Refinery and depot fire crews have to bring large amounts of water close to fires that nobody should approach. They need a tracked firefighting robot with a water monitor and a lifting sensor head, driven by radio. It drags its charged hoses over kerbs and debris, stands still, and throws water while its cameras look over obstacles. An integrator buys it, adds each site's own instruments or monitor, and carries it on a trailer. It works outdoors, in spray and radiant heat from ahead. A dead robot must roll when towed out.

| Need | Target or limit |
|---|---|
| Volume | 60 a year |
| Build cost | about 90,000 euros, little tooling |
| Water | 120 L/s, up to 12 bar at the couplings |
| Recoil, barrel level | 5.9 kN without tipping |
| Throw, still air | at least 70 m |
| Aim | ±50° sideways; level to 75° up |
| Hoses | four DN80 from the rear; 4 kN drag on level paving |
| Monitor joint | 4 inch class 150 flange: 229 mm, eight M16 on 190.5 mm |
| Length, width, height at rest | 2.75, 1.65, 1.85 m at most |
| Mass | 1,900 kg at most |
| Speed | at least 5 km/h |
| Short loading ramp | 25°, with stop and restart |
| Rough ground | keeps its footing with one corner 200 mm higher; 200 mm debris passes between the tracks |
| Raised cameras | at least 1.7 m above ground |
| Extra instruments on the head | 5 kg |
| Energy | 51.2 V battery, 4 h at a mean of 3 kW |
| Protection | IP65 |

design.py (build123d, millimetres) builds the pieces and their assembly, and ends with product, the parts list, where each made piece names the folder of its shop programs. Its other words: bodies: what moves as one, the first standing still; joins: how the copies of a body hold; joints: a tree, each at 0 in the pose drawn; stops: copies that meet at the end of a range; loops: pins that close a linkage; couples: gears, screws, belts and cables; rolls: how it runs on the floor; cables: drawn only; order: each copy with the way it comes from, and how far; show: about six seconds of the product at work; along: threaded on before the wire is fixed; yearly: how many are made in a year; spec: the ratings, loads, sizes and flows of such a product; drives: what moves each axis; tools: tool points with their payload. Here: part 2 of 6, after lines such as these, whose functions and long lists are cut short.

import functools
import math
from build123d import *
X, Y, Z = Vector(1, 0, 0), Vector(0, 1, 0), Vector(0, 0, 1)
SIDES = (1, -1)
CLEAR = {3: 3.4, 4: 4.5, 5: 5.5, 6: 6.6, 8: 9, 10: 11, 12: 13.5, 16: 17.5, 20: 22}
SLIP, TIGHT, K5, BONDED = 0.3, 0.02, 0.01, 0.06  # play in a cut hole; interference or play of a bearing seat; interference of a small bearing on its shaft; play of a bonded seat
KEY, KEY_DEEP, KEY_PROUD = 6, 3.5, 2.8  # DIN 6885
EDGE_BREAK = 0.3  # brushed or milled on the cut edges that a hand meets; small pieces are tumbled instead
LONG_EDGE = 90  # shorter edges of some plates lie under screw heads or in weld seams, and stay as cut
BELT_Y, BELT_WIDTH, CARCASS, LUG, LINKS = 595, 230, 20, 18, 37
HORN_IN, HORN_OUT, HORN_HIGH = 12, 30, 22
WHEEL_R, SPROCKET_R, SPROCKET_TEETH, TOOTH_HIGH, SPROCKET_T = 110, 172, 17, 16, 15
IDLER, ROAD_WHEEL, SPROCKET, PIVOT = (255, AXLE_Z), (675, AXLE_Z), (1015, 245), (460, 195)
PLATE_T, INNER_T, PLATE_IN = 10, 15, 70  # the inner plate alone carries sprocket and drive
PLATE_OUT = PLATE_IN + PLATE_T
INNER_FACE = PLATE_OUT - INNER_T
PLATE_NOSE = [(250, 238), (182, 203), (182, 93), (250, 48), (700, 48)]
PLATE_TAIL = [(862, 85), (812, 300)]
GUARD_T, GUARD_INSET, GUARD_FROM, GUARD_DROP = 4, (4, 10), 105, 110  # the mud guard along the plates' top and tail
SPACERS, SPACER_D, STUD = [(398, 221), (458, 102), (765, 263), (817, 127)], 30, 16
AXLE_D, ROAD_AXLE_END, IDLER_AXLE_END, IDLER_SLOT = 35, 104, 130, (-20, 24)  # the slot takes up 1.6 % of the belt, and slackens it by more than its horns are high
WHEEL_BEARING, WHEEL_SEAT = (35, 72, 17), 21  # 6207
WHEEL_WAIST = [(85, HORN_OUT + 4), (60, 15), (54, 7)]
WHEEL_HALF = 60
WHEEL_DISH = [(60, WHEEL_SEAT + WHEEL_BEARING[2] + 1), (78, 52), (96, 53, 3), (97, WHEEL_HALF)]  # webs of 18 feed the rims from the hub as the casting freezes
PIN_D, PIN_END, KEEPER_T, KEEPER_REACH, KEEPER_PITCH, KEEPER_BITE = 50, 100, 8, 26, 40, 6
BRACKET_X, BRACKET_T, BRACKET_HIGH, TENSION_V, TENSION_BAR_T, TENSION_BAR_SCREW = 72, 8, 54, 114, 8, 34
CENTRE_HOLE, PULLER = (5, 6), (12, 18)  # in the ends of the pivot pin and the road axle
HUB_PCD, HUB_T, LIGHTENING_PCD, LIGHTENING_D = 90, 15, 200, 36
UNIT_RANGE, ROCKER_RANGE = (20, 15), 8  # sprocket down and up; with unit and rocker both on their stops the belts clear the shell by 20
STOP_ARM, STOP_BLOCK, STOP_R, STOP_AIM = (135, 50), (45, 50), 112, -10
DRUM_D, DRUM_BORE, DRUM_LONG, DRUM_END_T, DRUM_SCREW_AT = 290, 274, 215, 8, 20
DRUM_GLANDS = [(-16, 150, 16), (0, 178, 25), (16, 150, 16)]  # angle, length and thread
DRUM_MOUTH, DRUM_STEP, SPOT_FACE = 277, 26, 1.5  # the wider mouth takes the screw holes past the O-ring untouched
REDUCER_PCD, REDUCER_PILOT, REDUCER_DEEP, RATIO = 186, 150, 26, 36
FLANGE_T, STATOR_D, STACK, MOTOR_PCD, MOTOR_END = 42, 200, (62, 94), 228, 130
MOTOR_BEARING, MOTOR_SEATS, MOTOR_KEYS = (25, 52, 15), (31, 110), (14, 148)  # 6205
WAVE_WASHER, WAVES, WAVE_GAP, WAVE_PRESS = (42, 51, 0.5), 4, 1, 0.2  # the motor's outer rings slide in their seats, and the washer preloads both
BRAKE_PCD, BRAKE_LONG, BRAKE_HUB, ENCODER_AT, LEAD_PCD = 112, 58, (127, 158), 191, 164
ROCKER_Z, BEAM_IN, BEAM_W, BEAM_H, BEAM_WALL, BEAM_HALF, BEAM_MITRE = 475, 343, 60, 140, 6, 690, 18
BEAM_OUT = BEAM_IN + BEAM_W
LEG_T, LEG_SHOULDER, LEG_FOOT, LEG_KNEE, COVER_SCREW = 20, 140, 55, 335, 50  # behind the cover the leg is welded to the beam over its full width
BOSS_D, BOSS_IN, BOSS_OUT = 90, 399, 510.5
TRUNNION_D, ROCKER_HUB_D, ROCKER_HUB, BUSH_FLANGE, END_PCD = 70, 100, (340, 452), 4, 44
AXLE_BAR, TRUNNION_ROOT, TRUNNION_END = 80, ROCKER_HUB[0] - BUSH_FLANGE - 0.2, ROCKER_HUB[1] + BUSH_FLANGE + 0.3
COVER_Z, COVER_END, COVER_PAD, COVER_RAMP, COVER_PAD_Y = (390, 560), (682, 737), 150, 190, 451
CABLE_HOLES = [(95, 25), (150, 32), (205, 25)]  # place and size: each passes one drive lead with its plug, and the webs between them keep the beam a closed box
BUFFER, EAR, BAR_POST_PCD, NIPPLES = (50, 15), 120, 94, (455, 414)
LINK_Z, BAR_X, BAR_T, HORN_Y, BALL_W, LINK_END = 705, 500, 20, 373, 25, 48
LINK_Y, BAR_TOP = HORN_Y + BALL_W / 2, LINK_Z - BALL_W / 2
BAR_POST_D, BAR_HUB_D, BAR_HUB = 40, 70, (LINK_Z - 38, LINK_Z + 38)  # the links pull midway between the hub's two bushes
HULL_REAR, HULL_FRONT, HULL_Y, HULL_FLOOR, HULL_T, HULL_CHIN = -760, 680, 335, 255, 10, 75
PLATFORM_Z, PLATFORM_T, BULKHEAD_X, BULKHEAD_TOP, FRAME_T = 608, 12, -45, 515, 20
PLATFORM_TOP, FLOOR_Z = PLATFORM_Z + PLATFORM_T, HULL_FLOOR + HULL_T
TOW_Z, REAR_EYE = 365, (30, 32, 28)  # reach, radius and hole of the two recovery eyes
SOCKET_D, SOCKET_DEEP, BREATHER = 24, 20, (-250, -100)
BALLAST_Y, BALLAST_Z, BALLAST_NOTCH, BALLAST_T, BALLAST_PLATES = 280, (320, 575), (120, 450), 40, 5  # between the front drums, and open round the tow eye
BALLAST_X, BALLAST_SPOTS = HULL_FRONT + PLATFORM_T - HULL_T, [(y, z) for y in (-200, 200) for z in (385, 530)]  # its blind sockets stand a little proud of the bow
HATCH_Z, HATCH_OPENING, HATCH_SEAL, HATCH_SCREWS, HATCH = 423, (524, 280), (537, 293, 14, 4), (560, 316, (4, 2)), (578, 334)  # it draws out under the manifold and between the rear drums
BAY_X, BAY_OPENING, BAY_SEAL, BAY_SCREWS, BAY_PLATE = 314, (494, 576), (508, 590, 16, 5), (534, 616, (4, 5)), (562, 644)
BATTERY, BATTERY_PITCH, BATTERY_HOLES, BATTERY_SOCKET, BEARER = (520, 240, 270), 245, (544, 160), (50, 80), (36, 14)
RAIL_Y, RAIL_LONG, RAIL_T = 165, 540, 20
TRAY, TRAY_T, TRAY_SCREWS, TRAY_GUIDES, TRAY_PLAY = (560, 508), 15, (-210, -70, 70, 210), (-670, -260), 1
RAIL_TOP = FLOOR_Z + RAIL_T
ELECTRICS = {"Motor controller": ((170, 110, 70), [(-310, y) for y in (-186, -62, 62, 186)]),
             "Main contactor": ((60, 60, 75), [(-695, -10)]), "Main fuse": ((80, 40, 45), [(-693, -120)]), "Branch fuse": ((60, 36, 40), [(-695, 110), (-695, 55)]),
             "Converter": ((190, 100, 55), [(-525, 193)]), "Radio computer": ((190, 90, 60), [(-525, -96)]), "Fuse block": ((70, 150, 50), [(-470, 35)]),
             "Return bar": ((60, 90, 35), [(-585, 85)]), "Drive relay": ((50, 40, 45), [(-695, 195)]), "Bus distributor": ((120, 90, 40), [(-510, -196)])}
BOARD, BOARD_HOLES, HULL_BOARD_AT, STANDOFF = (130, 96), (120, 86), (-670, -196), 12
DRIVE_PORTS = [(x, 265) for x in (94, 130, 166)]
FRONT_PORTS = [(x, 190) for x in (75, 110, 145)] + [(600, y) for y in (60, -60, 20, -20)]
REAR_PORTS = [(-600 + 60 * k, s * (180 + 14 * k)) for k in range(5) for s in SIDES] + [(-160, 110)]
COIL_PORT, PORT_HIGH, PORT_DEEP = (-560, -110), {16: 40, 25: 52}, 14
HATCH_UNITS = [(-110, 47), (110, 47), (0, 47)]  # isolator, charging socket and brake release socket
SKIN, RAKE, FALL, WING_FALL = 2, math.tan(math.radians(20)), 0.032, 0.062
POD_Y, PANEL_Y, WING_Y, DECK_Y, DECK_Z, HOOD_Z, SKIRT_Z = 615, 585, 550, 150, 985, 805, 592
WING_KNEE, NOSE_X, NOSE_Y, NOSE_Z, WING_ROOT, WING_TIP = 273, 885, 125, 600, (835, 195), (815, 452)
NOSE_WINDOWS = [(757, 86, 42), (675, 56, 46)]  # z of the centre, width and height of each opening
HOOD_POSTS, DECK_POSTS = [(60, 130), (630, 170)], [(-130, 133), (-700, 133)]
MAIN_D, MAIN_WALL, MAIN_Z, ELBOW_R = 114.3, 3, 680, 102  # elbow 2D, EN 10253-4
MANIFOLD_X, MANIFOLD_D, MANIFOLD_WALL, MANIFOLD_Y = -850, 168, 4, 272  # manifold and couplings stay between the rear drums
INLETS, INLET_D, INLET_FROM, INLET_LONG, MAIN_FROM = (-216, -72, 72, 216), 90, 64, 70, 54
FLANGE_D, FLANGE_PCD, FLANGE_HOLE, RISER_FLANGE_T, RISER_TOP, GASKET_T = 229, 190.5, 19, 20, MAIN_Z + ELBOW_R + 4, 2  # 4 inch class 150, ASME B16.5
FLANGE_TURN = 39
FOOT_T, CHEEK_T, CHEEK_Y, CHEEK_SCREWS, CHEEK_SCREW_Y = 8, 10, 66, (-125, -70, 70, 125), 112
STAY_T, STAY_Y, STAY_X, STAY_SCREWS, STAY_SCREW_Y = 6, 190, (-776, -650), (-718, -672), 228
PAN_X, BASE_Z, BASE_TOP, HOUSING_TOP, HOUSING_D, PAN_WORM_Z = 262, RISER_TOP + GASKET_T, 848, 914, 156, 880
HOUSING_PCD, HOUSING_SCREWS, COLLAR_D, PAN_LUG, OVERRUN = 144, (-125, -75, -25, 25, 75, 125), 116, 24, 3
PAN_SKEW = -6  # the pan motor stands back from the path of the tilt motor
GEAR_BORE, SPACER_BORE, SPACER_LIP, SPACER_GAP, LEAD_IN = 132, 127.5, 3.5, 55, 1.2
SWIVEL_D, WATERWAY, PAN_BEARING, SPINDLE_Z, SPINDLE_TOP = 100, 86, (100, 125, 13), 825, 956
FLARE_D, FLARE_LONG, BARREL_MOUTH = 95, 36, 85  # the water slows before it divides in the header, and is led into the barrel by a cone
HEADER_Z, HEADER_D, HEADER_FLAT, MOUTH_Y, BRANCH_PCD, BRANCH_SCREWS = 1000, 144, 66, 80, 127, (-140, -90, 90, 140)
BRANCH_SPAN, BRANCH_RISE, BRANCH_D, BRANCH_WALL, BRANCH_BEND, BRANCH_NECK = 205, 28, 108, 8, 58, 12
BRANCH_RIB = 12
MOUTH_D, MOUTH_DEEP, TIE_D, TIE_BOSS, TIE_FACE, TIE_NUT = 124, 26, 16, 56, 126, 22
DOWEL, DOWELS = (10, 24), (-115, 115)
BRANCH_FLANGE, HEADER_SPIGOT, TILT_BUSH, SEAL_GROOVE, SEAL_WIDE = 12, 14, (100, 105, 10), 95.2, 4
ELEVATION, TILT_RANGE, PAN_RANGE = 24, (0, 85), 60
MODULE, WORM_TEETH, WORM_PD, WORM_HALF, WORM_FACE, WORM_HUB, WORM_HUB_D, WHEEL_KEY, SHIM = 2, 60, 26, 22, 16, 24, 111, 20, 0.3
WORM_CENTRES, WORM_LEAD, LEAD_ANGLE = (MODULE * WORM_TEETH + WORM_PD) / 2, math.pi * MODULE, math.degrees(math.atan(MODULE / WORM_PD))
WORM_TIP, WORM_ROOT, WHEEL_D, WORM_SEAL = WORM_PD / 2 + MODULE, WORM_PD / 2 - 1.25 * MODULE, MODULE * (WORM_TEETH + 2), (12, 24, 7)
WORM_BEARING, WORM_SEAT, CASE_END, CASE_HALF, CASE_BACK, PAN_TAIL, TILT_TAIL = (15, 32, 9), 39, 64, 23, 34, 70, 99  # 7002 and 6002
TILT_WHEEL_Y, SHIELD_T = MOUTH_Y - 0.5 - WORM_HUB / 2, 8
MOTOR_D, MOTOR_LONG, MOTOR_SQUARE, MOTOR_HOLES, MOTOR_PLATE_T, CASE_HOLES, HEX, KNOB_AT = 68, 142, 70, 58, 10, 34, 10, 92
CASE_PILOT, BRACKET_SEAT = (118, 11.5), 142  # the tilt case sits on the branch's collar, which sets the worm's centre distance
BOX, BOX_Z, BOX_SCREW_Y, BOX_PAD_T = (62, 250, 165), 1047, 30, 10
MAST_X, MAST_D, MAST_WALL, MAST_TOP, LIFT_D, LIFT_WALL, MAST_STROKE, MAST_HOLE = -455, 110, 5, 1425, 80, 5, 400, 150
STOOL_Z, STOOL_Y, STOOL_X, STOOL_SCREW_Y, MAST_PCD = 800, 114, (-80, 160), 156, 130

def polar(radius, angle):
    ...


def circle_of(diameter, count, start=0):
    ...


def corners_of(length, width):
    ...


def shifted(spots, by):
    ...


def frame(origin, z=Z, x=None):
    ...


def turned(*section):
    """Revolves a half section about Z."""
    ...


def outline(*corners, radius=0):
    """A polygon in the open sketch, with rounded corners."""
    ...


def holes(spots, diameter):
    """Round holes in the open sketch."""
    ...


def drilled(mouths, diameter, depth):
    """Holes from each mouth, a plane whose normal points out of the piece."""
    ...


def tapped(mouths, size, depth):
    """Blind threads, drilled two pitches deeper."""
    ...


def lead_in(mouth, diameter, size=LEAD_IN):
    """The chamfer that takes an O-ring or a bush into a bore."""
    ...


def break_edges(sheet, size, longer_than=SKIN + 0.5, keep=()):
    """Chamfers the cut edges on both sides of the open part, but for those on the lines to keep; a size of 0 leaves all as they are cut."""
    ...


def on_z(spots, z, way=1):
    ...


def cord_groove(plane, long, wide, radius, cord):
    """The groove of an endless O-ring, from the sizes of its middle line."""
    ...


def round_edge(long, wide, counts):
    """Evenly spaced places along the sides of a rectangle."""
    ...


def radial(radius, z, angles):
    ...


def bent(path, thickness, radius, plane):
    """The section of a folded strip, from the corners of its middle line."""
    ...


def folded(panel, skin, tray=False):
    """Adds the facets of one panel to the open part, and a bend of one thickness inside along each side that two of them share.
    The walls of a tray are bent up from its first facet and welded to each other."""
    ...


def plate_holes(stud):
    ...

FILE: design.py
def make_inner_plate(edge=EDGE_BREAK):
    reach = DRUM_D / 2 + 5
    with BuildPart() as part:
        with BuildSketch(Plane.XZ):
            with BuildLine():
                low, nose, high = shifted([polar(reach, -81), polar(reach, 0), polar(reach, 101)], SPROCKET)
                Polyline(high, *PLATE_NOSE, low)
                ThreePointArc(low, nose, high)
            make_face()
            plate_holes(20 + SLIP)
            holes([SPROCKET], REDUCER_PILOT + SLIP)
            holes(shifted(circle_of(REDUCER_PCD, 8, 22.5), SPROCKET), CLEAR[10])
        extrude(amount=INNER_T / 2, both=True)
        break_edges(part, edge, LONG_EDGE)
    return part.part


GUARD_HALF = (INNER_FACE + PLATE_IN - 1) / 2


def make_mud_guard(edge=EDGE_BREAK):
    start, corner, end = Vector(PLATE_NOSE[0]), Vector(PLATE_TAIL[1]), Vector(PLATE_TAIL[0])
    top, tail = (corner - start).normalized(), (end - corner).normalized()
    knee = corner + tail * GUARD_INSET[0] - top * GUARD_INSET[1]
    with BuildPart() as part:
        extrude(bent([start + top * GUARD_FROM + tail * GUARD_INSET[0], knee, knee + tail * GUARD_DROP], GUARD_T, 12, Plane.XZ), GUARD_HALF, both=True)
        break_edges(part, edge)
    return part.part


def make_plate_spacer():
    end = PLATE_OUT + 22
    with BuildPart() as part:
        turned((0, -PLATE_OUT), (10, -PLATE_OUT, 1), (10, -INNER_FACE), (SPACER_D / 2, -INNER_FACE, 0.5), (SPACER_D / 2, PLATE_IN, 0.5), (6.4, PLATE_IN), (6.4, PLATE_IN + 5),
               (STUD / 2, PLATE_IN + 5), (STUD / 2, end, 1.5), (0, end))
    return part.part


def make_stop_arm():
    with BuildPart() as part:
        with BuildSketch() as arm:
            Circle(LEG_FOOT + 10)
            RectangleRounded(*STOP_ARM, 4, align=(Align.MIN, Align.CENTER))
            fillet(arm.vertices().filter_by(lambda v: 0 < v.X < STOP_R), 15)
            holes([(0, 0)], BOSS_D + SLIP)
        extrude(amount=LEG_T)
    return part.part


def make_stop_block():
    with BuildPart() as part:
        with BuildSketch():
            RectangleRounded(*STOP_BLOCK, 4)
        extrude(amount=LEG_T)
    return part.part


def make_tension_bracket():
    side = BRACKET_X - BRACKET_T / 2
    with BuildPart() as part:
        extrude(bent([(-side, BRACKET_HIGH), (-side, BRACKET_T / 2), (side, BRACKET_T / 2), (side, BRACKET_HIGH)], BRACKET_T, 12, Plane.XZ), 50, both=True)
        with BuildSketch():
            with Locations((sum(IDLER_SLOT) / 2, 0)):
                SlotCenterToCenter(IDLER_SLOT[1] - IDLER_SLOT[0], AXLE_D + 1)
        extrude(amount=BRACKET_T, mode=Mode.SUBTRACT)
        drilled([frame((-BRACKET_X, 0, TENSION_V - PLATE_OUT), -X)], CLEAR[12], BRACKET_T)
        drilled([frame((-BRACKET_X, s * TENSION_BAR_SCREW, TENSION_V - PLATE_OUT), -X) for s in SIDES], 6, BRACKET_T)
    return part.part


def make_tension_bar():
    with BuildPart() as part:
        with BuildSketch():
            RectangleRounded(96, 32, 4)
            holes([(0, 0)], CLEAR[12])
            holes([(s * TENSION_BAR_SCREW, 0) for s in SIDES], CLEAR[6])
        extrude(amount=TENSION_BAR_T)
    return part.part


def make_keeper():
    with BuildPart() as part:
        with BuildSketch():
            with Locations((KEEPER_REACH / 2 + 8, 0)):
                RectangleRounded(KEEPER_REACH + 16, KEEPER_PITCH + 34, 4)
            holes([(KEEPER_REACH, s * KEEPER_PITCH / 2) for s in SIDES], CLEAR[10])
        extrude(amount=KEEPER_T)
    return part.part


def keeper_slots(diameter, places):
    with Locations(*[(diameter / 2 - KEEPER_BITE - 0.1, 0, z) for z in places]):
        Box(diameter, diameter, KEEPER_T + 0.4, align=(Align.MIN, Align.CENTER, Align.CENTER), mode=Mode.SUBTRACT)


def make_track_wheel():
    seat, wide = WHEEL_BEARING[1] - TIGHT, WHEEL_BEARING[2]
    half = [(seat / 2 - 5, WHEEL_SEAT), (seat / 2, WHEEL_SEAT), (seat / 2, WHEEL_SEAT + wide + 1, 1), *WHEEL_DISH, (WHEEL_R, WHEEL_HALF, 2), (WHEEL_R, HORN_OUT + 4), *WHEEL_WAIST]
    with BuildPart() as part:
        turned(*half, *[(r, -z, *c) for r, z, *c in half[::-1]])
    return part.part


def axle(end):
    r = (AXLE_D - TIGHT) / 2
    half = [(0, end), (r, end, 1.5), (r, WHEEL_SEAT), (22, WHEEL_SEAT, 0.5)]
    turned(*half, *[(r, -z, *c) for r, z, *c in half[::-1]])


def make_road_axle():
    with BuildPart() as part:
        axle(ROAD_AXLE_END)
        keeper_slots(AXLE_D, [s * (PLATE_OUT + KEEPER_T / 2) for s in SIDES])
        tapped([frame((0, 0, s * ROAD_AXLE_END), Z * s) for s in SIDES], *PULLER)
    return part.part


def make_idler_axle():
    with BuildPart() as part:
        axle(IDLER_AXLE_END)
        drilled([frame((AXLE_D / 2, 0, s * TENSION_V), X) for s in SIDES], 12, AXLE_D)
    return part.part


def sleeve(bore, outside, long, edge=0.5):
    turned((bore / 2, 0, edge), (outside / 2, 0, edge), (outside / 2, long, edge), (bore / 2, long, edge))


def make_axle_sleeve():
    with BuildPart() as part:
        sleeve(AXLE_D + 0.2, 45, PLATE_IN - WHEEL_SEAT - WHEEL_BEARING[2] - 0.1)
    return part.part


def make_inner_sleeve():
    with BuildPart() as part:
        sleeve(AXLE_D + 0.2, 45, INNER_FACE - WHEEL_SEAT - WHEEL_BEARING[2] - 0.1)
    return part.part


PIN_HEAD = BOSS_IN - BUSH_FLANGE - 0.3 - BELT_Y


PIN_SECTION = [(0, PIN_HEAD - 10), (34, PIN_HEAD - 10, 1), (34, PIN_HEAD), (PIN_D / 2, PIN_HEAD), (PIN_D / 2, PIN_END, 2), (0, PIN_END)]


def make_pivot_pin():
    with BuildPart() as part:
        turned(*PIN_SECTION)
        keeper_slots(PIN_D, [PLATE_OUT + KEEPER_T / 2])
        drilled(on_z([(0, 0)], PIN_END), *CENTRE_HOLE)
    return part.part


def make_sprocket():
    with BuildPart() as part:
        with BuildSketch():
            Circle(SPROCKET_R)
            with PolarLocations(SPROCKET_R - 2, SPROCKET_TEETH):
                Polygon((0, -15), (TOOTH_HIGH + 2, -7), (TOOTH_HIGH + 2, 7), (0, 15), align=None)
            holes([(0, 0)], 40 + SLIP)
            holes(circle_of(HUB_PCD, 6), CLEAR[12])
            holes(circle_of(LIGHTENING_PCD, 6), LIGHTENING_D)
        extrude(amount=SPROCKET_T / 2, both=True)
    return part.part


def make_hub_plate():
    with BuildPart() as part:
        sleeve(40.2, 130, HUB_T, 1)
        drilled(on_z(circle_of(HUB_PCD, 6), HUB_T), CLEAR[12], HUB_T)
        drilled(on_z(circle_of(HUB_PCD, 6), HUB_T), 20, HUB_T - 5)
    return part.part


# ---- Track drive
PILOT_SEAL = 10


def seal_groove(r, z, way=1, floor=SEAL_GROOVE):
    """The corners of the groove for a 3 mm O-ring."""
    return [(r, z), (floor / 2, z), (floor / 2, z + SEAL_WIDE * way), (r, z + SEAL_WIDE * way)]


def make_drive_flange():
    seat, wide = MOTOR_BEARING[1] + TIGHT, MOTOR_BEARING[2]
    with BuildPart() as part:
        turned((REDUCER_PILOT / 2 + 0.05, 0, 1), (DRUM_D / 2, 0, 1), (DRUM_D / 2, 8), (DRUM_MOUTH / 2 - 0.1, 8), (DRUM_MOUTH / 2 - 0.1, DRUM_STEP, 0.5), (DRUM_BORE / 2 - 0.1, DRUM_STEP),
               (DRUM_BORE / 2 - 0.1, 30), (DRUM_BORE / 2 - 2.4, 30), (DRUM_BORE / 2 - 2.4, 34),
               (DRUM_BORE / 2 - 0.1, 34), (DRUM_BORE / 2 - 0.1, FLANGE_T, 1.5), (STATOR_D / 2 - 0.05, FLANGE_T), (STATOR_D / 2 - 0.05, MOTOR_SEATS[0] + wide, 0.5),
               (seat / 2, MOTOR_SEATS[0] + wide, 0.5), (seat / 2, MOTOR_SEATS[0]), (seat / 2 - 4, MOTOR_SEATS[0]), (seat / 2 - 4, REDUCER_DEEP + 0.5), (REDUCER_PILOT / 2 + 0.05, REDUCER_DEEP + 0.5),
               *seal_groove(REDUCER_PILOT / 2 + 0.05, PILOT_SEAL + SEAL_WIDE, -1, REDUCER_PILOT + 4.8))
        tapped(on_z(circle_of(REDUCER_PCD, 8, 22.5), 0, -1), 10, 22)
        tapped(on_z(circle_of(MOTOR_PCD, 4, 45), FLANGE_T), 8, 18)
        tapped(radial(DRUM_MOUTH / 2 - 0.1, DRUM_SCREW_AT, (0, 90, 180, 270)), 8, 16)
    return part.part


def make_motor_housing():
    seat, wide = MOTOR_BEARING[1] + TIGHT, MOTOR_BEARING[2]
    r = (STATOR_D + BONDED) / 2
    with BuildPart() as part:
        turned((r, FLANGE_T, 0.5), (122, FLANGE_T, 0.5), (122, FLANGE_T + 10, 0.5), (r + 6, FLANGE_T + 10), (r + 6, MOTOR_END, 2), (seat / 2 - 4, MOTOR_END), (seat / 2 - 4, MOTOR_SEATS[1] + wide + WAVE_GAP),
               (seat / 2, MOTOR_SEATS[1] + wide + WAVE_GAP), (seat / 2, MOTOR_SEATS[1], 0.5), (r - 3, MOTOR_SEATS[1]), (r - 3, STACK[1]), (r, STACK[1]))
        drilled(on_z(circle_of(MOTOR_PCD, 4, 45), FLANGE_T + 10), CLEAR[8], 10)
        tapped(on_z(circle_of(BRAKE_PCD, 3, 180), MOTOR_END), 6, 14)
        drilled(on_z(circle_of(LEAD_PCD, 4), MOTOR_END), 22, MOTOR_END - MOTOR_SEATS[1])
    return part.part


def keyway(radius, z, long=16):
    with BuildSketch(frame((radius - KEY_DEEP, 0, z), X, Z)) as slot:
        SlotOverall(long - TIGHT, KEY - TIGHT)
    extrude(slot.sketch, KEY_DEEP + 1, mode=Mode.SUBTRACT)


def make_motor_shaft():
    (front, rear), clip = MOTOR_SEATS, BRAKE_HUB[1]
    r, wide, seat = (MOTOR_BEARING[0] + K5) / 2, MOTOR_BEARING[2], (50 - BONDED) / 2
    with BuildPart() as part:
        turned((0, 2), (10, 2, 1), (10, front - 2), (r, front - 2, 0.5), (r, front + wide), (16, front + wide), (16, STACK[0]), (seat, STACK[0], 1), (seat, STACK[1]), (28, STACK[1]), (28, STACK[1] + 5),
               (16, STACK[1] + 5), (16, rear), (r, rear), (r, BRAKE_HUB[0], 0.5), (10, BRAKE_HUB[0]), (10, clip), (9.5, clip), (9.5, clip + 1.3), (10, clip + 1.3),
               (10, ENCODER_AT + 11, 1), (0, ENCODER_AT + 11))
        for z in MOTOR_KEYS:
            keyway(10, z)
    return part.part


def make_drum():
    long = DRUM_LONG - DRUM_END_T - 8
    with BuildPart() as part:
        turned((DRUM_MOUTH / 2, 0, 1), (DRUM_D / 2, 0, 1), (DRUM_D / 2, long, 1), (DRUM_BORE / 2, long, 1), (DRUM_BORE / 2, DRUM_STEP - 4.5), (DRUM_MOUTH / 2, DRUM_STEP - 8))
        drilled(radial(DRUM_D / 2, DRUM_SCREW_AT - 8, (0, 90, 180, 270)), CLEAR[8], 10)
        for angle, z, size in DRUM_GLANDS:
            drilled(radial(DRUM_D / 2, z - 8, [angle]), size, 10)
            drilled(radial(DRUM_D / 2, z - 8, [angle]), size + 10, SPOT_FACE)
    return part.part


def make_drum_end():
    with BuildPart() as part:
        with BuildSketch():
            Circle(DRUM_D / 2 - 2)
        extrude(amount=DRUM_END_T)
    return part.part


# ---- Rockers and differential
def make_rocker_beam():
    lean = math.tan(math.radians(BEAM_MITRE)) * BEAM_H
    with BuildPart() as part:
        with BuildSketch(Plane.YZ):
            RectangleRounded(BEAM_W, BEAM_H, 2 * BEAM_WALL)
            RectangleRounded(BEAM_W - 2 * BEAM_WALL, BEAM_H - 2 * BEAM_WALL, BEAM_WALL, mode=Mode.SUBTRACT)
        extrude(amount=BEAM_HALF + lean, both=True)
        with BuildSketch(Plane.XZ):
            outline((-BEAM_HALF + lean, -BEAM_H), (BEAM_HALF - lean, -BEAM_H), (BEAM_HALF + lean, BEAM_H), (-BEAM_HALF - lean, BEAM_H))
            holes([(0, 0)], ROCKER_HUB_D + SLIP)
        extrude(amount=BEAM_W, both=True, mode=Mode.INTERSECT)
        with BuildSketch(Plane.XY.offset(BEAM_H / 2)):
            for x, d in CABLE_HOLES:
                with GridLocations(2 * x, 0, 2, 1):
                    Circle(d / 2)
        extrude(amount=-BEAM_WALL - 1, mode=Mode.SUBTRACT)
    return part.part


def make_rocker_leg(edge=EDGE_BREAK):
    half = [(LEG_FOOT, 0), (LEG_SHOULDER, LEG_KNEE - PIVOT[1]), (LEG_SHOULDER, ROCKER_Z + 55 - PIVOT[1])]
    with BuildPart() as part:
        with BuildSketch(Plane.XZ):
            outline(*half, *[(-x, z) for x, z in half[::-1]])
            Circle(LEG_FOOT + 10)
            holes([(0, 0)], BOSS_D + SLIP)
            holes([(s * COVER_SCREW, ROCKER_Z - PIVOT[1]) for s in SIDES], 10)
        extrude(amount=LEG_T / 2, both=True)
        break_edges(part, edge, LONG_EDGE)
    return part.part


def make_leg_boss():
    with BuildPart() as part:
        sleeve(PIN_D + 10, BOSS_D, BOSS_OUT - BOSS_IN, 1)
        drilled(radial(BOSS_D / 2, NIPPLES[0] - BOSS_IN, [0]), 6, 16)
    return part.part


def make_rocker_hub():
    with BuildPart() as part:
        sleeve(TRUNNION_D + 10, ROCKER_HUB_D, ROCKER_HUB[1] - ROCKER_HUB[0], 1.5)
        drilled(radial(ROCKER_HUB_D / 2, NIPPLES[1] - ROCKER_HUB[0], [0]), 6, 11)
    return part.part


def flanged_bush(bore, outside, long, flange):
    turned((bore / 2 + 0.05, -BUSH_FLANGE, 1), (flange / 2, -BUSH_FLANGE, 0.5), (flange / 2, 0), (outside / 2 + 0.035, 0), (outside / 2 + 0.035, long, 1), (bore / 2 + 0.05, long, 0.5))


def make_pivot_bush():
    with BuildPart() as part:
        flanged_bush(PIN_D, PIN_D + 10, 35, 76)
    return part.part


def make_rocker_bush():
    with BuildPart() as part:
        flanged_bush(TRUNNION_D, TRUNNION_D + 10, 32, 94)
    return part.part


def make_bar_bush():
    with BuildPart() as part:
        flanged_bush(BAR_POST_D, BAR_POST_D + 8, 25, 60)
    return part.part


def make_rocker_horn():
    high = LINK_Z - ROCKER_Z - BEAM_H / 2
    with BuildPart() as part:
        with BuildSketch(Plane.XZ):
            with BuildLine():
                Polyline((-35, high), (-62, 0), (62, 0), (35, high))
                ThreePointArc((35, high), (0, high + 35), (-35, high))
            make_face()
            holes([(0, high)], 20)
        extrude(amount=LEG_T / 2, both=True)
    return part.part


def cover_facets():
    low, high, y = COVER_Z[0] - ROCKER_Z, COVER_Z[1] - ROCKER_Z, BEAM_OUT + LEG_T + SKIN / 2
    edges = [[Vector(x, depth, low), Vector(top, depth, high)] for x, top, depth in
             ((COVER_PAD, COVER_PAD, COVER_PAD_Y), (COVER_RAMP, COVER_RAMP, y), (*COVER_END, y), (*COVER_END, BEAM_IN))]
    edges = [[Vector(-p.X, p.Y, p.Z) for p in edge] for edge in edges[::-1]] + edges
    return [a + b[::-1] for a, b in zip(edges, edges[1:])]


def make_rocker_cover(edge=EDGE_BREAK):
    facets = cover_facets()
    with BuildPart() as part:
        folded(facets, facets)
        drilled([frame((0, COVER_PAD_Y + SKIN, 0), Y)], 120, 2 * SKIN)
        drilled([frame((s * PIVOT[0] + t * COVER_SCREW, BEAM_OUT + LEG_T + SKIN, 0), Y) for s in SIDES for t in SIDES], CLEAR[10], SKIN)
        for s in SIDES:
            with BuildSketch(frame((s * sum(COVER_END) / 2, BEAM_IN + BEAM_W / 2, 0), (s * (COVER_Z[1] - COVER_Z[0]), 0, COVER_END[0] - COVER_END[1]), Y)):
                SlotOverall(120, 36, rotation=90)
            extrude(amount=SKIN, both=True, mode=Mode.SUBTRACT)
        break_edges(part, edge)
    return part.part


def make_rocker_cap():
    r = ROCKER_HUB_D / 2
    with BuildPart() as part:
        turned((r, -20, 1), (57, -20, 0.5), (57, 1), (75, 1), (75, 20, 5), (54, 24), (50, 46, 3), (32, 46), (30, 49), (0, 49), (0, 29), (38, 29), (38, 17), (r - 2, 17), (r - 2, 0), (r, 0))
    return part.part


def make_axle_end_plate():
    with BuildPart() as part:
        with BuildSketch():
            Circle(46)
            holes(circle_of(END_PCD, 3), CLEAR[10])
        extrude(amount=10)
    return part.part


def make_differential_bar():
    with BuildPart() as part:
        with BuildSketch():
            half = [(55, 60), (32, LINK_Y + 32), (-32, LINK_Y + 32), (-55, 60)]
            outline(*half, *[(x, -y) for x, y in half[::-1]], radius=25)
            holes([(0, 0)], BAR_HUB_D + SLIP)
            holes([(0, s * LINK_Y) for s in SIDES], 20)
        extrude(amount=BAR_T)
    return part.part


def make_bar_hub():
    with BuildPart() as part:
        sleeve(BAR_POST_D + 8, BAR_HUB_D, BAR_HUB[1] - BAR_HUB[0], 1)
        drilled(radial(BAR_HUB_D / 2, LINK_Z - BAR_HUB[0], [0]), 6, 12)
    return part.part


def make_bar_post():
    seat, top = BAR_HUB[0] - BUSH_FLANGE - PLATFORM_TOP, BAR_HUB[1] + BUSH_FLANGE + 0.3 - PLATFORM_TOP
    with BuildPart() as part:
        turned((0, 0), (60, 0, 0.5), (60, 14, 1), (32, 14), (32, seat, 1), (BAR_POST_D / 2, seat), (BAR_POST_D / 2, top, 1), (0, top))
        tapped(on_z([(0, 0)], top), 12, 26)
        drilled(on_z(circle_of(BAR_POST_PCD, 6), 14), CLEAR[12], 14)
    return part.part


def make_bar_washer():
    with BuildPart() as part:
        with BuildSketch():
            Circle(30)
            holes([(0, 0)], CLEAR[12])
        extrude(amount=8)
    return part.part


def make_link_rod():
    long = BAR_X - 2 * LINK_END
    with BuildPart() as part:
        with BuildSketch():
            RegularPolygon(15, 6, major_radius=False)
        extrude(amount=long)
        for mouth in on_z([(0, 0)], long) + on_z([(0, 0)], 0, -1):
            drilled([mouth], 20, 34)
            drilled([mouth], 18.5, 38)
    return part.part


# ---- Hull
CHIN = [(HULL_FRONT - HULL_CHIN, HULL_FLOOR), (HULL_FRONT, HULL_FLOOR + HULL_CHIN)]
BUFFER_X = (PLATFORM_Z - BUFFER[1] - ROCKER_Z - BEAM_H / 2 / math.cos(math.radians(ROCKER_RANGE))) / math.tan(math.radians(ROCKER_RANGE)) - BUFFER[0] / 2
BUFFER_SPOTS = {(sx, sy): (sx * BUFFER_X, sy * (BEAM_IN + BEAM_W / 2)) for sx in SIDES for sy in SIDES}
CHEEK_SPOTS = [(PAN_X + x, s * CHEEK_SCREW_Y) for x in CHEEK_SCREWS for s in SIDES]
STAY_SPOTS = [(x, s * STAY_SCREW_Y) for x in STAY_SCREWS for s in SIDES]
STOOL_SPOTS = [(MAST_X + x, s * STOOL_SCREW_Y) for x in (STOOL_X[0] + 30, STOOL_X[1] - 30) for s in SIDES]
BAR_SPOTS = shifted(circle_of(BAR_POST_PCD, 6), (BAR_X, 0))
SOCKET_SPOTS = CHEEK_SPOTS + STAY_SPOTS + STOOL_SPOTS + BAR_SPOTS + [(x, y * s) for x, y in HOOD_POSTS + DECK_POSTS for s in SIDES]
at_corners = lambda spots: [(x * sx, y * sy) for x, y in spots for sx in SIDES for sy in SIDES]
SMALL_PORTS, LARGE_PORTS = FRONT_PORTS + REAR_PORTS + at_corners(DRIVE_PORTS[::2]), [COIL_PORT] + at_corners(DRIVE_PORTS[1:2])
HULL_INSIDE = HULL_Y - HULL_T


def make_hull_belly(edge=EDGE_BREAK):
    rear = HULL_REAR + FRAME_T
    with BuildPart() as part:
        with BuildSketch(Plane.XY.offset(HULL_FLOOR)):
            with Locations((rear, 0)):
                Rectangle(BAY_X - BAY_PLATE[0] / 2 - 2 - rear, 2 * HULL_INSIDE, align=(Align.MIN, Align.CENTER))
        extrude(amount=HULL_T)
        break_edges(part, edge, LONG_EDGE)
    return part.part


def make_hull_bow(edge=EDGE_BREAK):
    m, slant = HULL_T / 2, HULL_T / 2 * math.tan(math.radians(22.5))
    path = [*shifted([polar(m, 135)], CHIN[0]), (HULL_FRONT - m, CHIN[1][1] + slant), (HULL_FRONT - m, PLATFORM_Z)]
    with BuildPart() as part:
        extrude(bent(path, HULL_T, 2.5 * HULL_T, Plane.XZ), HULL_INSIDE, both=True)
        break_edges(part, edge, LONG_EDGE)
        drilled([frame((HULL_FRONT, *spot), X) for spot in BALLAST_SPOTS], SOCKET_D + SLIP, HULL_T)
    return part.part


def make_hull_side(edge=EDGE_BREAK):
    reach, radius, hole = REAR_EYE
    with BuildPart() as part:
        with BuildSketch(Plane.XZ) as side:
            outline((HULL_REAR, PLATFORM_Z), (HULL_REAR, HULL_FLOOR), *CHIN, (HULL_FRONT, PLATFORM_Z))
            with Locations((HULL_REAR, TOW_Z)):
                SlotCenterToCenter(2 * reach, 2 * radius)
            fillet(side.vertices().sort_by_distance(CHIN[1])[0], 3.5 * HULL_T)
            fillet(side.vertices().sort_by_distance((HULL_REAR, TOW_Z))[:2], 20)
            holes([(0, ROCKER_Z)], AXLE_BAR + SLIP)
            holes([(HULL_REAR - reach, TOW_Z)], hole)
        extrude(amount=HULL_T / 2, both=True)
        break_edges(part, edge, LONG_EDGE)
    return part.part


def make_rear_wall(edge=EDGE_BREAK):
    with BuildPart() as part:
        with BuildSketch():
            with Locations((0, HULL_FLOOR - HATCH_Z)):
                Rectangle(2 * HULL_INSIDE, PLATFORM_Z - HULL_FLOOR, align=(Align.CENTER, Align.MIN))
            RectangleRounded(*HATCH_OPENING, 6, mode=Mode.SUBTRACT)
        extrude(amount=FRAME_T)
        tapped(on_z(round_edge(*HATCH_SCREWS), 0, -1), 6, 12)
        break_edges(part, edge, LONG_EDGE)
    return part.part


TRAY_SPOTS = [(y, RAIL_TOP + TRAY_T / 2 - HATCH_Z) for y in TRAY_SCREWS]


def make_service_hatch(edge=EDGE_BREAK):
    with BuildPart() as part:
        with BuildSketch():
            RectangleRounded(*HATCH, 10)
            holes(round_edge(*HATCH_SCREWS) + TRAY_SPOTS, CLEAR[6])
            holes(HATCH_UNITS, 32)
        extrude(amount=-HULL_T)
        break_edges(part, edge, LONG_EDGE)
        cord_groove(Plane.XY, *HATCH_SEAL)
    return part.part


def make_bay_frame():
    rear, front = -BAY_PLATE[0] / 2 - 24, CHIN[0][0] - HULL_T * math.tan(math.radians(22.5)) - BAY_X
    with BuildPart() as part:
        with BuildSketch():
            with Locations(((rear + front) / 2, 0)):
                Rectangle(front - rear, 2 * HULL_INSIDE)
            RectangleRounded(*BAY_OPENING, 6, mode=Mode.SUBTRACT)
        extrude(amount=FRAME_T)
        tapped(on_z(round_edge(*BAY_SCREWS), 0, -1), 8, 12.5)
    return part.part


def make_bulkhead():
    with BuildPart() as part:
        with BuildSketch(Plane.YZ):
            Rectangle(2 * HULL_INSIDE, BULKHEAD_TOP - FLOOR_Z, align=(Align.CENTER, Align.MIN))
        extrude(amount=HULL_T / 2, both=True)
    return part.part


def make_hull_platform(edge=EDGE_BREAK):
    with BuildPart() as part:
        with BuildSketch() as plate:
            with Locations(((HULL_REAR + HULL_FRONT) / 2, 0)):
                Rectangle(HULL_FRONT - HULL_REAR, 2 * HULL_Y)
            with GridLocations(2 * BUFFER_X, 0, 2, 1):
                Rectangle(EAR, 2 * BEAM_OUT)
            fillet(plate.vertices().filter_by(lambda v: abs(v.X) < BUFFER_X + EAR), 20)
            holes(SOCKET_SPOTS, SOCKET_D + SLIP)
            holes(BUFFER_SPOTS.values(), 10)
            holes(SMALL_PORTS + [BREATHER], 16)
            holes(LARGE_PORTS, 25)
        extrude(amount=PLATFORM_T)
        break_edges(part, edge, LONG_EDGE)
    return part.part


def make_blind_socket():  # welded under the platform and behind the bow, so that no screw opens the hull
    with BuildPart() as part:
        turned((0, -32), (15, -32, 1), (15, -PLATFORM_T), (SOCKET_D / 2, -PLATFORM_T), (SOCKET_D / 2, 0, 0.5), (0, 0))
        tapped(on_z([(0, 0)], 0), 12, SOCKET_DEEP)
    return part.part


def make_floor_rail():
    with BuildPart() as part:
        with BuildSketch():
            with Locations((HULL_REAR + FRAME_T, 0)):
                Rectangle(RAIL_LONG, 40, align=(Align.MIN, Align.CENTER))
        extrude(amount=RAIL_T)
    return part.part


BATTERY_SPOTS = [(BAY_X + s * BATTERY_PITCH / 2, 0) for s in SIDES]
BATTERY_SCREWS = [p for spot in BATTERY_SPOTS for p in shifted(corners_of(*BATTERY_HOLES[::-1]), spot)]


def make_battery_plate(edge=EDGE_BREAK):  # it closes the belly, flush with it
    with BuildPart() as part:
        with BuildSketch():
            RectangleRounded(*BAY_PLATE, 12)
        extrude(amount=-HULL_T)
        break_edges(part, edge)
        cord_groove(Plane.XY, *BAY_SEAL)
        with Locations(*on_z(round_edge(*BAY_SCREWS), -HULL_T, -1)):
            CounterSinkHole(CLEAR[8] / 2, 9.1, counter_sink_angle=90)
    return part.part


def make_battery_bearer():
    with BuildPart() as part:
        with BuildSketch():
            with Locations((0, (BEARER[1] - BEARER[0]) / 2)):
                RectangleRounded(BATTERY_PITCH + BATTERY[1] - 20, sum(BEARER), 6)
            holes([((a * BATTERY_PITCH + b * BATTERY_HOLES[1]) / 2, 0) for a in SIDES for b in SIDES], 10)
        extrude(amount=RAIL_T)
    return part.part


def make_tray_guide():  # a hook over the tray's edge
    lip = RAIL_T + TRAY_T + TRAY_PLAY
    with BuildPart() as part:
        with BuildSketch(Plane.YZ):
            outline((0, 0), (40, 0), (40, 20), (16, lip + 14), (-9, lip + 14), (-9, lip), (0, lip), radius=1)
        extrude(amount=HULL_T / 2, both=True)
    return part.part


def make_rocker_axle():
    with BuildPart() as part:
        half = [(0, TRUNNION_END), (TRUNNION_D / 2, TRUNNION_END, 1.5), (TRUNNION_D / 2, TRUNNION_ROOT), (AXLE_BAR / 2, TRUNNION_ROOT, 0.5)]
        turned(*half, *[(r, -z, *c) for r, z, *c in half[::-1]])
        for s in SIDES:
            tapped(on_z(circle_of(END_PCD, 3), s * TRUNNION_END, s), 10, 24)
    return part.part


def make_tow_eye():
    with BuildPart() as part:
        with BuildSketch(Plane.XZ):
            with BuildLine():
                Polyline((50, 34), (0, 60), (0, -18), (50, -34))
                ThreePointArc((50, -34), (84, 0), (50, 34))
            make_face()
            holes([(50, 0)], 30)
        extrude(amount=10, both=True)
    return part.part


def make_ballast_plate(edge=EDGE_BREAK):
    (low, top), (notch, notch_top) = BALLAST_Z, BALLAST_NOTCH
    half = [(BALLAST_Y, top), (BALLAST_Y, low), (notch, low), (notch, notch_top)]
    with BuildPart() as part:
        with BuildSketch(Plane.YZ):
            outline(*half, *[(-y, z) for y, z in half[::-1]], radius=10)
            holes(BALLAST_SPOTS, CLEAR[12])
        extrude(amount=BALLAST_T / 2, both=True)
        break_edges(part, edge, LONG_EDGE)
    return part.part


def unit_screws(name):
    (long, wide, _), _ = ELECTRICS[name]
    return [(s * (long / 2 + 8), s * (wide / 2 - 12)) for s in SIDES]


UNIT_SCREWS = [p for name, (_, spots) in ELECTRICS.items() for spot in spots for p in shifted(unit_screws(name), spot)]


def make_electronics_tray():  # it leads the heat of what stands on it into the hatch and the floor rails
    front, side = HULL_REAR + TRAY[0], TRAY[1] / 2
    half = [(HULL_REAR, side), (front - 30, side), (front, side - 10)]
    with BuildPart() as part:
        with BuildSketch():
            outline(*half, *[(x, -y) for x, y in half[::-1]], radius=4)
        extrude(amount=TRAY_T, dir=-Z)
        tapped(on_z(UNIT_SCREWS, 0), 5, 9.5)
        tapped(on_z(shifted(corners_of(*BOARD_HOLES), HULL_BOARD_AT), 0), 3, 7.5)
        tapped([frame((HULL_REAR, y, -TRAY_T / 2), -X) for y in TRAY_SCREWS], 6, 16)
    return part.part


def make_controller_board():
    with BuildPart() as part:
        with BuildSketch():
            RectangleRounded(*BOARD, 3)
            holes(corners_of(*BOARD_HOLES), 3.2)
        extrude(amount=1.6)
    return part.part


def make_nose_bracket():
    with BuildPart() as part:
        with BuildSketch():
            with Locations(((NOSE_Z + 30 + HOOD_Z - SKIN / 2) / 2, 0)):
                Rectangle(HOOD_Z - SKIN / 2 - NOSE_Z - 30, 130)
            holes([(z, s * 20) for z, _, _ in NOSE_WINDOWS for s in SIDES], CLEAR[4])
            holes([(z, 0) for z, _, _ in NOSE_WINDOWS], 14)
        extrude(amount=3)
    return part.part


# ---- Pipework, 304 stainless, TIG welded
def tube(outside, wall, plane, long):
    with BuildSketch(plane) as ring:
        Circle(outside / 2)
        Circle(outside / 2 - wall, mode=Mode.SUBTRACT)
    extrude(ring.sketch, long)

def make_water_main():
    with BuildPart() as part:
        tube(MAIN_D, MAIN_WALL, Plane.XY, PAN_X - ELBOW_R - MANIFOLD_X - MAIN_FROM)
    return part.part


def make_manifold(edge=EDGE_BREAK):
    with BuildPart() as part:
        tube(MANIFOLD_D, MANIFOLD_WALL, Plane.XZ.offset(-MANIFOLD_Y), 2 * MANIFOLD_Y)
        drilled([frame((0, 0, MANIFOLD_D / 2))], MAIN_D + SLIP, MANIFOLD_D / 2)
        drilled(on_z([(0, y) for y in INLETS], -MANIFOLD_D / 2, -1), INLET_D + SLIP, MANIFOLD_D / 2)
        break_edges(part, edge, LONG_EDGE)
    return part.part


def make_manifold_end():
    with BuildPart() as part:
        with BuildSketch():
            Circle(MANIFOLD_D / 2 - 1.5)
            holes([(0, 0), (-60, 0)], 16)
        extrude(amount=10)
    return part.part


def make_inlet_stub():
    with BuildPart() as part:
        sleeve(78, INLET_D, INLET_LONG, 1.5)
    return part.part


def make_riser_flange():  # 4 inch class 150; its bore opens downward round the elbow
    bore = (MAIN_D + SLIP) / 2
    with BuildPart() as part:
        turned((bore + 4, 0), (FLANGE_D / 2, 0, 1), (FLANGE_D / 2, RISER_FLANGE_T, 1), (bore, RISER_FLANGE_T, 1), (bore, RISER_FLANGE_T - 6))
        drilled(on_z(circle_of(FLANGE_PCD, 8, FLANGE_TURN), RISER_FLANGE_T), 16, RISER_FLANGE_T)
    return part.part


def make_riser_cheek():
    high, foot = RISER_TOP - RISER_FLANGE_T - PLATFORM_TOP, CHEEK_SCREWS[-1] + 25
    with BuildPart() as part:
        extrude(bent([(0, high), (0, CHEEK_T / 2), (84, CHEEK_T / 2)], CHEEK_T, 14, Plane.YZ), foot, both=True)
        with BuildSketch(Plane.XZ):
            outline((-foot, 0), (foot, 0), (foot, 60), (78, high), (-78, high), (-foot, 60))
        extrude(amount=foot, both=True, mode=Mode.INTERSECT)
        drilled(on_z([(x, CHEEK_SCREW_Y - CHEEK_Y) for x in CHEEK_SCREWS], CHEEK_T), CLEAR[12], CHEEK_T)
    return part.part


def make_manifold_stay_left():  # takes the drag of the hoses into the platform
    (rear, front), axis = STAY_X, MAIN_Z - PLATFORM_TOP
    top = axis + 60
    with BuildPart() as part:
        extrude(bent([(STAY_Y, top), (STAY_Y, STAY_T / 2), (STAY_SCREW_Y + 24, STAY_T / 2)], STAY_T, 2 * STAY_T, Plane.YZ.offset(rear)), front - rear, dir=X)
        with BuildSketch(Plane.XZ):
            outline((rear, 0), (front, 0), (front, 45), (rear + 25, top), (rear, top))
            holes([(MANIFOLD_X, axis)], MANIFOLD_D)
        extrude(amount=HULL_Y, both=True, mode=Mode.INTERSECT)
        drilled(on_z([(x, STAY_SCREW_Y) for x in STAY_SCREWS], STAY_T), CLEAR[12], STAY_T)
    return part.part


def make_manifold_stay_right():
    with BuildPart() as part:
        add(mirror(make_manifold_stay_left(), Plane.XZ, mode=Mode.PRIVATE))
    return part.part


# ---- Monitor
WHEEL_FOOT, WHEEL_TOP = PAN_WORM_Z - WORM_HUB / 2, PAN_WORM_Z + WORM_HUB / 2
LOWER_RACE, UPPER_RACE = WHEEL_FOOT - PAN_BEARING[2], WHEEL_TOP + PAN_BEARING[2]
PAN_SEAL, TILT_SEAL, HEADER_SEAL = SPINDLE_Z + 9, MOUTH_Y + TILT_BUSH[2] + 2.5, MOUTH_Y + 5
HOUSING_SPOTS = [polar(HOUSING_PCD / 2, a) for a in HOUSING_SCREWS]
HEADER_SPOTS, DOWEL_SPOTS = ([polar(BRANCH_PCD / 2, a + BRANCH_RISE) for a in angles] for angles in (BRANCH_SCREWS, DOWELS))
DUST_SEAL, COLLAR_TOP = UPPER_RACE + 2.5, HOUSING_TOP + 1
PAN_STOPS = [polar(HOUSING_PCD / 2, s * (PAN_RANGE + OVERRUN + math.degrees(math.asin((PAN_LUG + 10) / HOUSING_PCD))) - PAN_SKEW) for s in SIDES]
BASE_SCREW_Z = BASE_TOP - 53


def make_monitor_base():  # flange 4 inch class 150
    race, spigot = (PAN_BEARING[1] + TIGHT) / 2, GEAR_BORE / 2 - 0.03
    with BuildPart() as part:
        turned((MAIN_D / 2 - MAIN_WALL, BASE_Z), (FLANGE_D / 2, BASE_Z, 1), (FLANGE_D / 2, BASE_Z + RISER_FLANGE_T, 2), (HOUSING_D / 2, BASE_Z + RISER_FLANGE_T), (HOUSING_D / 2, BASE_TOP, 0.5), (spigot, BASE_TOP),
               (spigot, WHEEL_FOOT - 0.5, 2), (race, WHEEL_FOOT - 0.5, 0.5), (race, LOWER_RACE), (race - 4, LOWER_RACE), (race - 4, BASE_TOP), (SWIVEL_D / 2 + 0.1, BASE_TOP, 1.5), (SWIVEL_D / 2 + 0.1, SPINDLE_Z - 2),
               (WATERWAY / 2, SPINDLE_Z - 2), (WATERWAY / 2, SPINDLE_Z - 5))
        drilled(on_z(circle_of(FLANGE_PCD, 8, FLANGE_TURN - PAN_SKEW), BASE_Z, -1), FLANGE_HOLE, RISER_FLANGE_T)
        drilled(on_z(HOUSING_SPOTS, BASE_Z, -1), CLEAR[6], BASE_TOP - BASE_Z)
        drilled(on_z(HOUSING_SPOTS, BASE_Z, -1), 11, BASE_SCREW_Z - BASE_Z)
        drilled(radial(HOUSING_D / 2, PAN_SEAL + 9, [0]), 4, 29)  # lets out what passes the seal
    return part.part


def make_bearing_spacer():  # two of them stand round the wheel and clamp the split outer rings; open toward the worm
    lip, outside = PAN_BEARING[1] / 2 - 3, GEAR_BORE / 2 - BONDED
    with BuildPart() as part:
        turned((lip, 0), (outside, 0, 0.5), (outside, WORM_HUB / 2), (SPACER_BORE / 2, WORM_HUB / 2), (SPACER_BORE / 2, SPACER_LIP), (lip, SPACER_LIP))
        split(bisect_by=Plane.YZ.offset(-SPACER_GAP))
    return part.part


def worm_bore(at, tail):
    """The worm's bore and the threads for its motor plate; at is the frame of the mesh, Z along the worm."""
    mouth = Plane(at.location * Location((0, 0, -tail), (180, 0, 0)))
    drilled([mouth], WORM_BEARING[1] + TIGHT, tail + WORM_SEAT + WORM_BEARING[2] + SHIM)
    drilled([mouth], WORM_SEAL[1], tail + CASE_END)
    tapped([Plane(mouth.location * Location(spot)) for spot in corners_of(CASE_HOLES, CASE_HOLES)], 5, 12)


def make_pan_housing():
    with BuildPart() as part:
        with BuildSketch(Plane.XY.offset(BASE_TOP)) as plan:
            Circle(HOUSING_D / 2)
            outline((-WORM_CENTRES - CASE_HALF, CASE_END), (-WORM_CENTRES - CASE_HALF, -PAN_TAIL), (-20, -PAN_TAIL), (-20, CASE_END))
            fillet(plan.vertices().filter_by(lambda v: -WORM_CENTRES < v.X < 0), 12)
        extrude(amount=HOUSING_TOP - BASE_TOP)
        drilled(on_z([(0, 0)], BASE_TOP, -1), GEAR_BORE, WHEEL_TOP + 0.5 - BASE_TOP)
        drilled(on_z([(0, 0)], BASE_TOP, -1), PAN_BEARING[1] + BONDED, UPPER_RACE - BASE_TOP)
        drilled(on_z([(0, 0)], HOUSING_TOP), COLLAR_D, HOUSING_TOP - UPPER_RACE)
        lead_in(frame((0, 0, HOUSING_TOP)), COLLAR_D)
        tapped(on_z(HOUSING_SPOTS, BASE_TOP, -1), 6, 20)
        tapped(on_z(PAN_STOPS, HOUSING_TOP), 6, 12)
        drilled(radial(WORM_CENTRES + CASE_HALF, PAN_WORM_Z, [180]), 6, 9)
        worm_bore(frame((-WORM_CENTRES, 0, PAN_WORM_Z), Y), PAN_TAIL)
    return part.part


def spindle_section(stock=0):
    r, seat, collar = SWIVEL_D / 2 - 0.05, (SWIVEL_D + TIGHT) / 2 + stock, COLLAR_D / 2 - 0.15
    return [(WATERWAY / 2, SPINDLE_Z, 1), (r + stock, SPINDLE_Z, 1.5 + stock), *seal_groove(r + stock, PAN_SEAL), (r + stock, LOWER_RACE - 3.1), (48.25, LOWER_RACE - 3.1), (48.25, LOWER_RACE), (seat - 0.3, LOWER_RACE),
            (seat, LOWER_RACE + 1.5), (seat, UPPER_RACE), (r + 4, UPPER_RACE), (r + 4, UPPER_RACE + 1), (collar, UPPER_RACE + 1), *seal_groove(collar, DUST_SEAL, 1, COLLAR_D - 4.8), (collar, COLLAR_TOP, 0.5),
            (r - 0.05, COLLAR_TOP), (r - 0.05, SPINDLE_TOP, 0.5), (FLARE_D / 2, SPINDLE_TOP), (WATERWAY / 2, SPINDLE_TOP - FLARE_LONG)]


def make_pan_spindle():
    with BuildPart() as part:
        turned(*spindle_section())
        keyway(SWIVEL_D / 2, PAN_WORM_Z, WHEEL_KEY)
    return part.part


def make_pan_lug():  # meets a screw head a little past each end of the range
    with BuildPart() as part:
        with BuildSketch():
            RectangleRounded(HOUSING_D / 2, PAN_LUG, 2, align=(Align.MIN, Align.CENTER))
            holes([(0, 0)], SWIVEL_D)
        extrude(amount=FOOT_T)
    return part.part


def make_header():
    r = SWIVEL_D / 2 - 0.05
    half = [(WATERWAY / 2, MOUTH_Y + HEADER_SPIGOT, 1), (r, MOUTH_Y + HEADER_SPIGOT, 1.5), *seal_groove(r, HEADER_SEAL + SEAL_WIDE, -1), (r, MOUTH_Y), (HEADER_D / 2, MOUTH_Y, 1)]
    far, near = TILT_WHEEL_Y - CASE_HALF, TILT_WHEEL_Y - CASE_HALF - FOOT_T - SLIP
    groove = [(HEADER_D / 2, far, EDGE_BREAK), (BRACKET_SEAT / 2, far), (BRACKET_SEAT / 2, near), (HEADER_D / 2, near, EDGE_BREAK)]  # places the case bracket
    with BuildPart() as part:
        turned(*half, *groove, *[(a, -z, *c) for a, z, *c in half[::-1]])
        for s in SIDES:
            tapped(on_z(HEADER_SPOTS, s * MOUTH_Y, s), 8, 16)
            drilled(on_z(DOWEL_SPOTS, s * MOUTH_Y, s), DOWEL[0], 16)
        drilled(radial(HEADER_D / 2, 0, [-90]), SWIVEL_D, HEADER_D / 2 - HEADER_Z + SPINDLE_TOP)
        drilled(radial(HEADER_D / 2, 0, [-90]), FLARE_D, HEADER_D / 2)
        with Locations((-HEADER_FLAT, 0, 0)):
            Box(20, HEADER_D, 2 * BOX_SCREW_Y + 40, align=(Align.MAX, Align.CENTER, Align.CENTER), mode=Mode.SUBTRACT)
        tapped([frame((-HEADER_FLAT, 0, s * BOX_SCREW_Y), -X) for s in SIDES], 8, 16)
    return part.part


def branch_duct(diameter, start=0):
    """The bend of a branch, from the header's mouth round to the tilt axis."""
    reach = BRANCH_NECK + BRANCH_BEND
    with BuildPart() as duct:
        with BuildLine():
            FilletPolyline((0, start), (0, reach), (BRANCH_SPAN, reach), (BRANCH_SPAN, start), radius=BRANCH_BEND)
        with BuildSketch(Plane.XZ.offset(-start)):
            Circle(diameter / 2)
        sweep()
    return duct.part


def branch_rib():
    """The bead along the back of the bend."""
    reach, r = BRANCH_NECK + BRANCH_BEND + BRANCH_D / 2 - 2, BRANCH_BEND + BRANCH_D / 2 - 2
    with BuildPart() as rib:
        with BuildLine() as back:
            start = CenterArc((BRANCH_BEND, BRANCH_NECK), r, 180, -90) @ 0
            Line((BRANCH_BEND, reach), (BRANCH_SPAN - BRANCH_BEND, reach))
            CenterArc((BRANCH_SPAN - BRANCH_BEND, BRANCH_NECK), r, 90, -28)
        with BuildSketch(frame(start, Y)):
            Circle(BRANCH_RIB / 2)
        sweep(path=back.wire())
    return rib.part


def branch_bosses(stock=0):
    """Flange, collar and the boss of the tie rod, with stock on the faces that are milled."""
    r = BRANCH_D / 2
    with BuildPart() as bosses:
        for x, section in ((0, [(0, -stock), (HEADER_D / 2, -stock), (HEADER_D / 2, BRANCH_FLANGE + 1), (r - 6, BRANCH_FLANGE + 3), (0, BRANCH_FLANGE + 3)]),
                           (BRANCH_SPAN, [(0, -stock), (MOUTH_D / 2, -stock), (MOUTH_D / 2, MOUTH_DEEP), (r - 8, MOUTH_DEEP + 14), (0, MOUTH_DEEP + 14)]),
                           (BRANCH_SPAN, [(0, 70), (TIE_BOSS / 2 + 2, 70), (TIE_BOSS / 2, TIE_FACE + stock), (0, TIE_FACE + stock)])):
            with BuildSketch():
                outline(*shifted(section, (x, 0)))
            revolve(axis=Axis((x, 0, 0), Y))
    return bosses.solids()


BRANCH_SPOTS = [polar(BRANCH_PCD / 2, a) for a in BRANCH_SCREWS]
GATE_FLAT = HEADER_D / 2 - 1  # where the gate is milled off
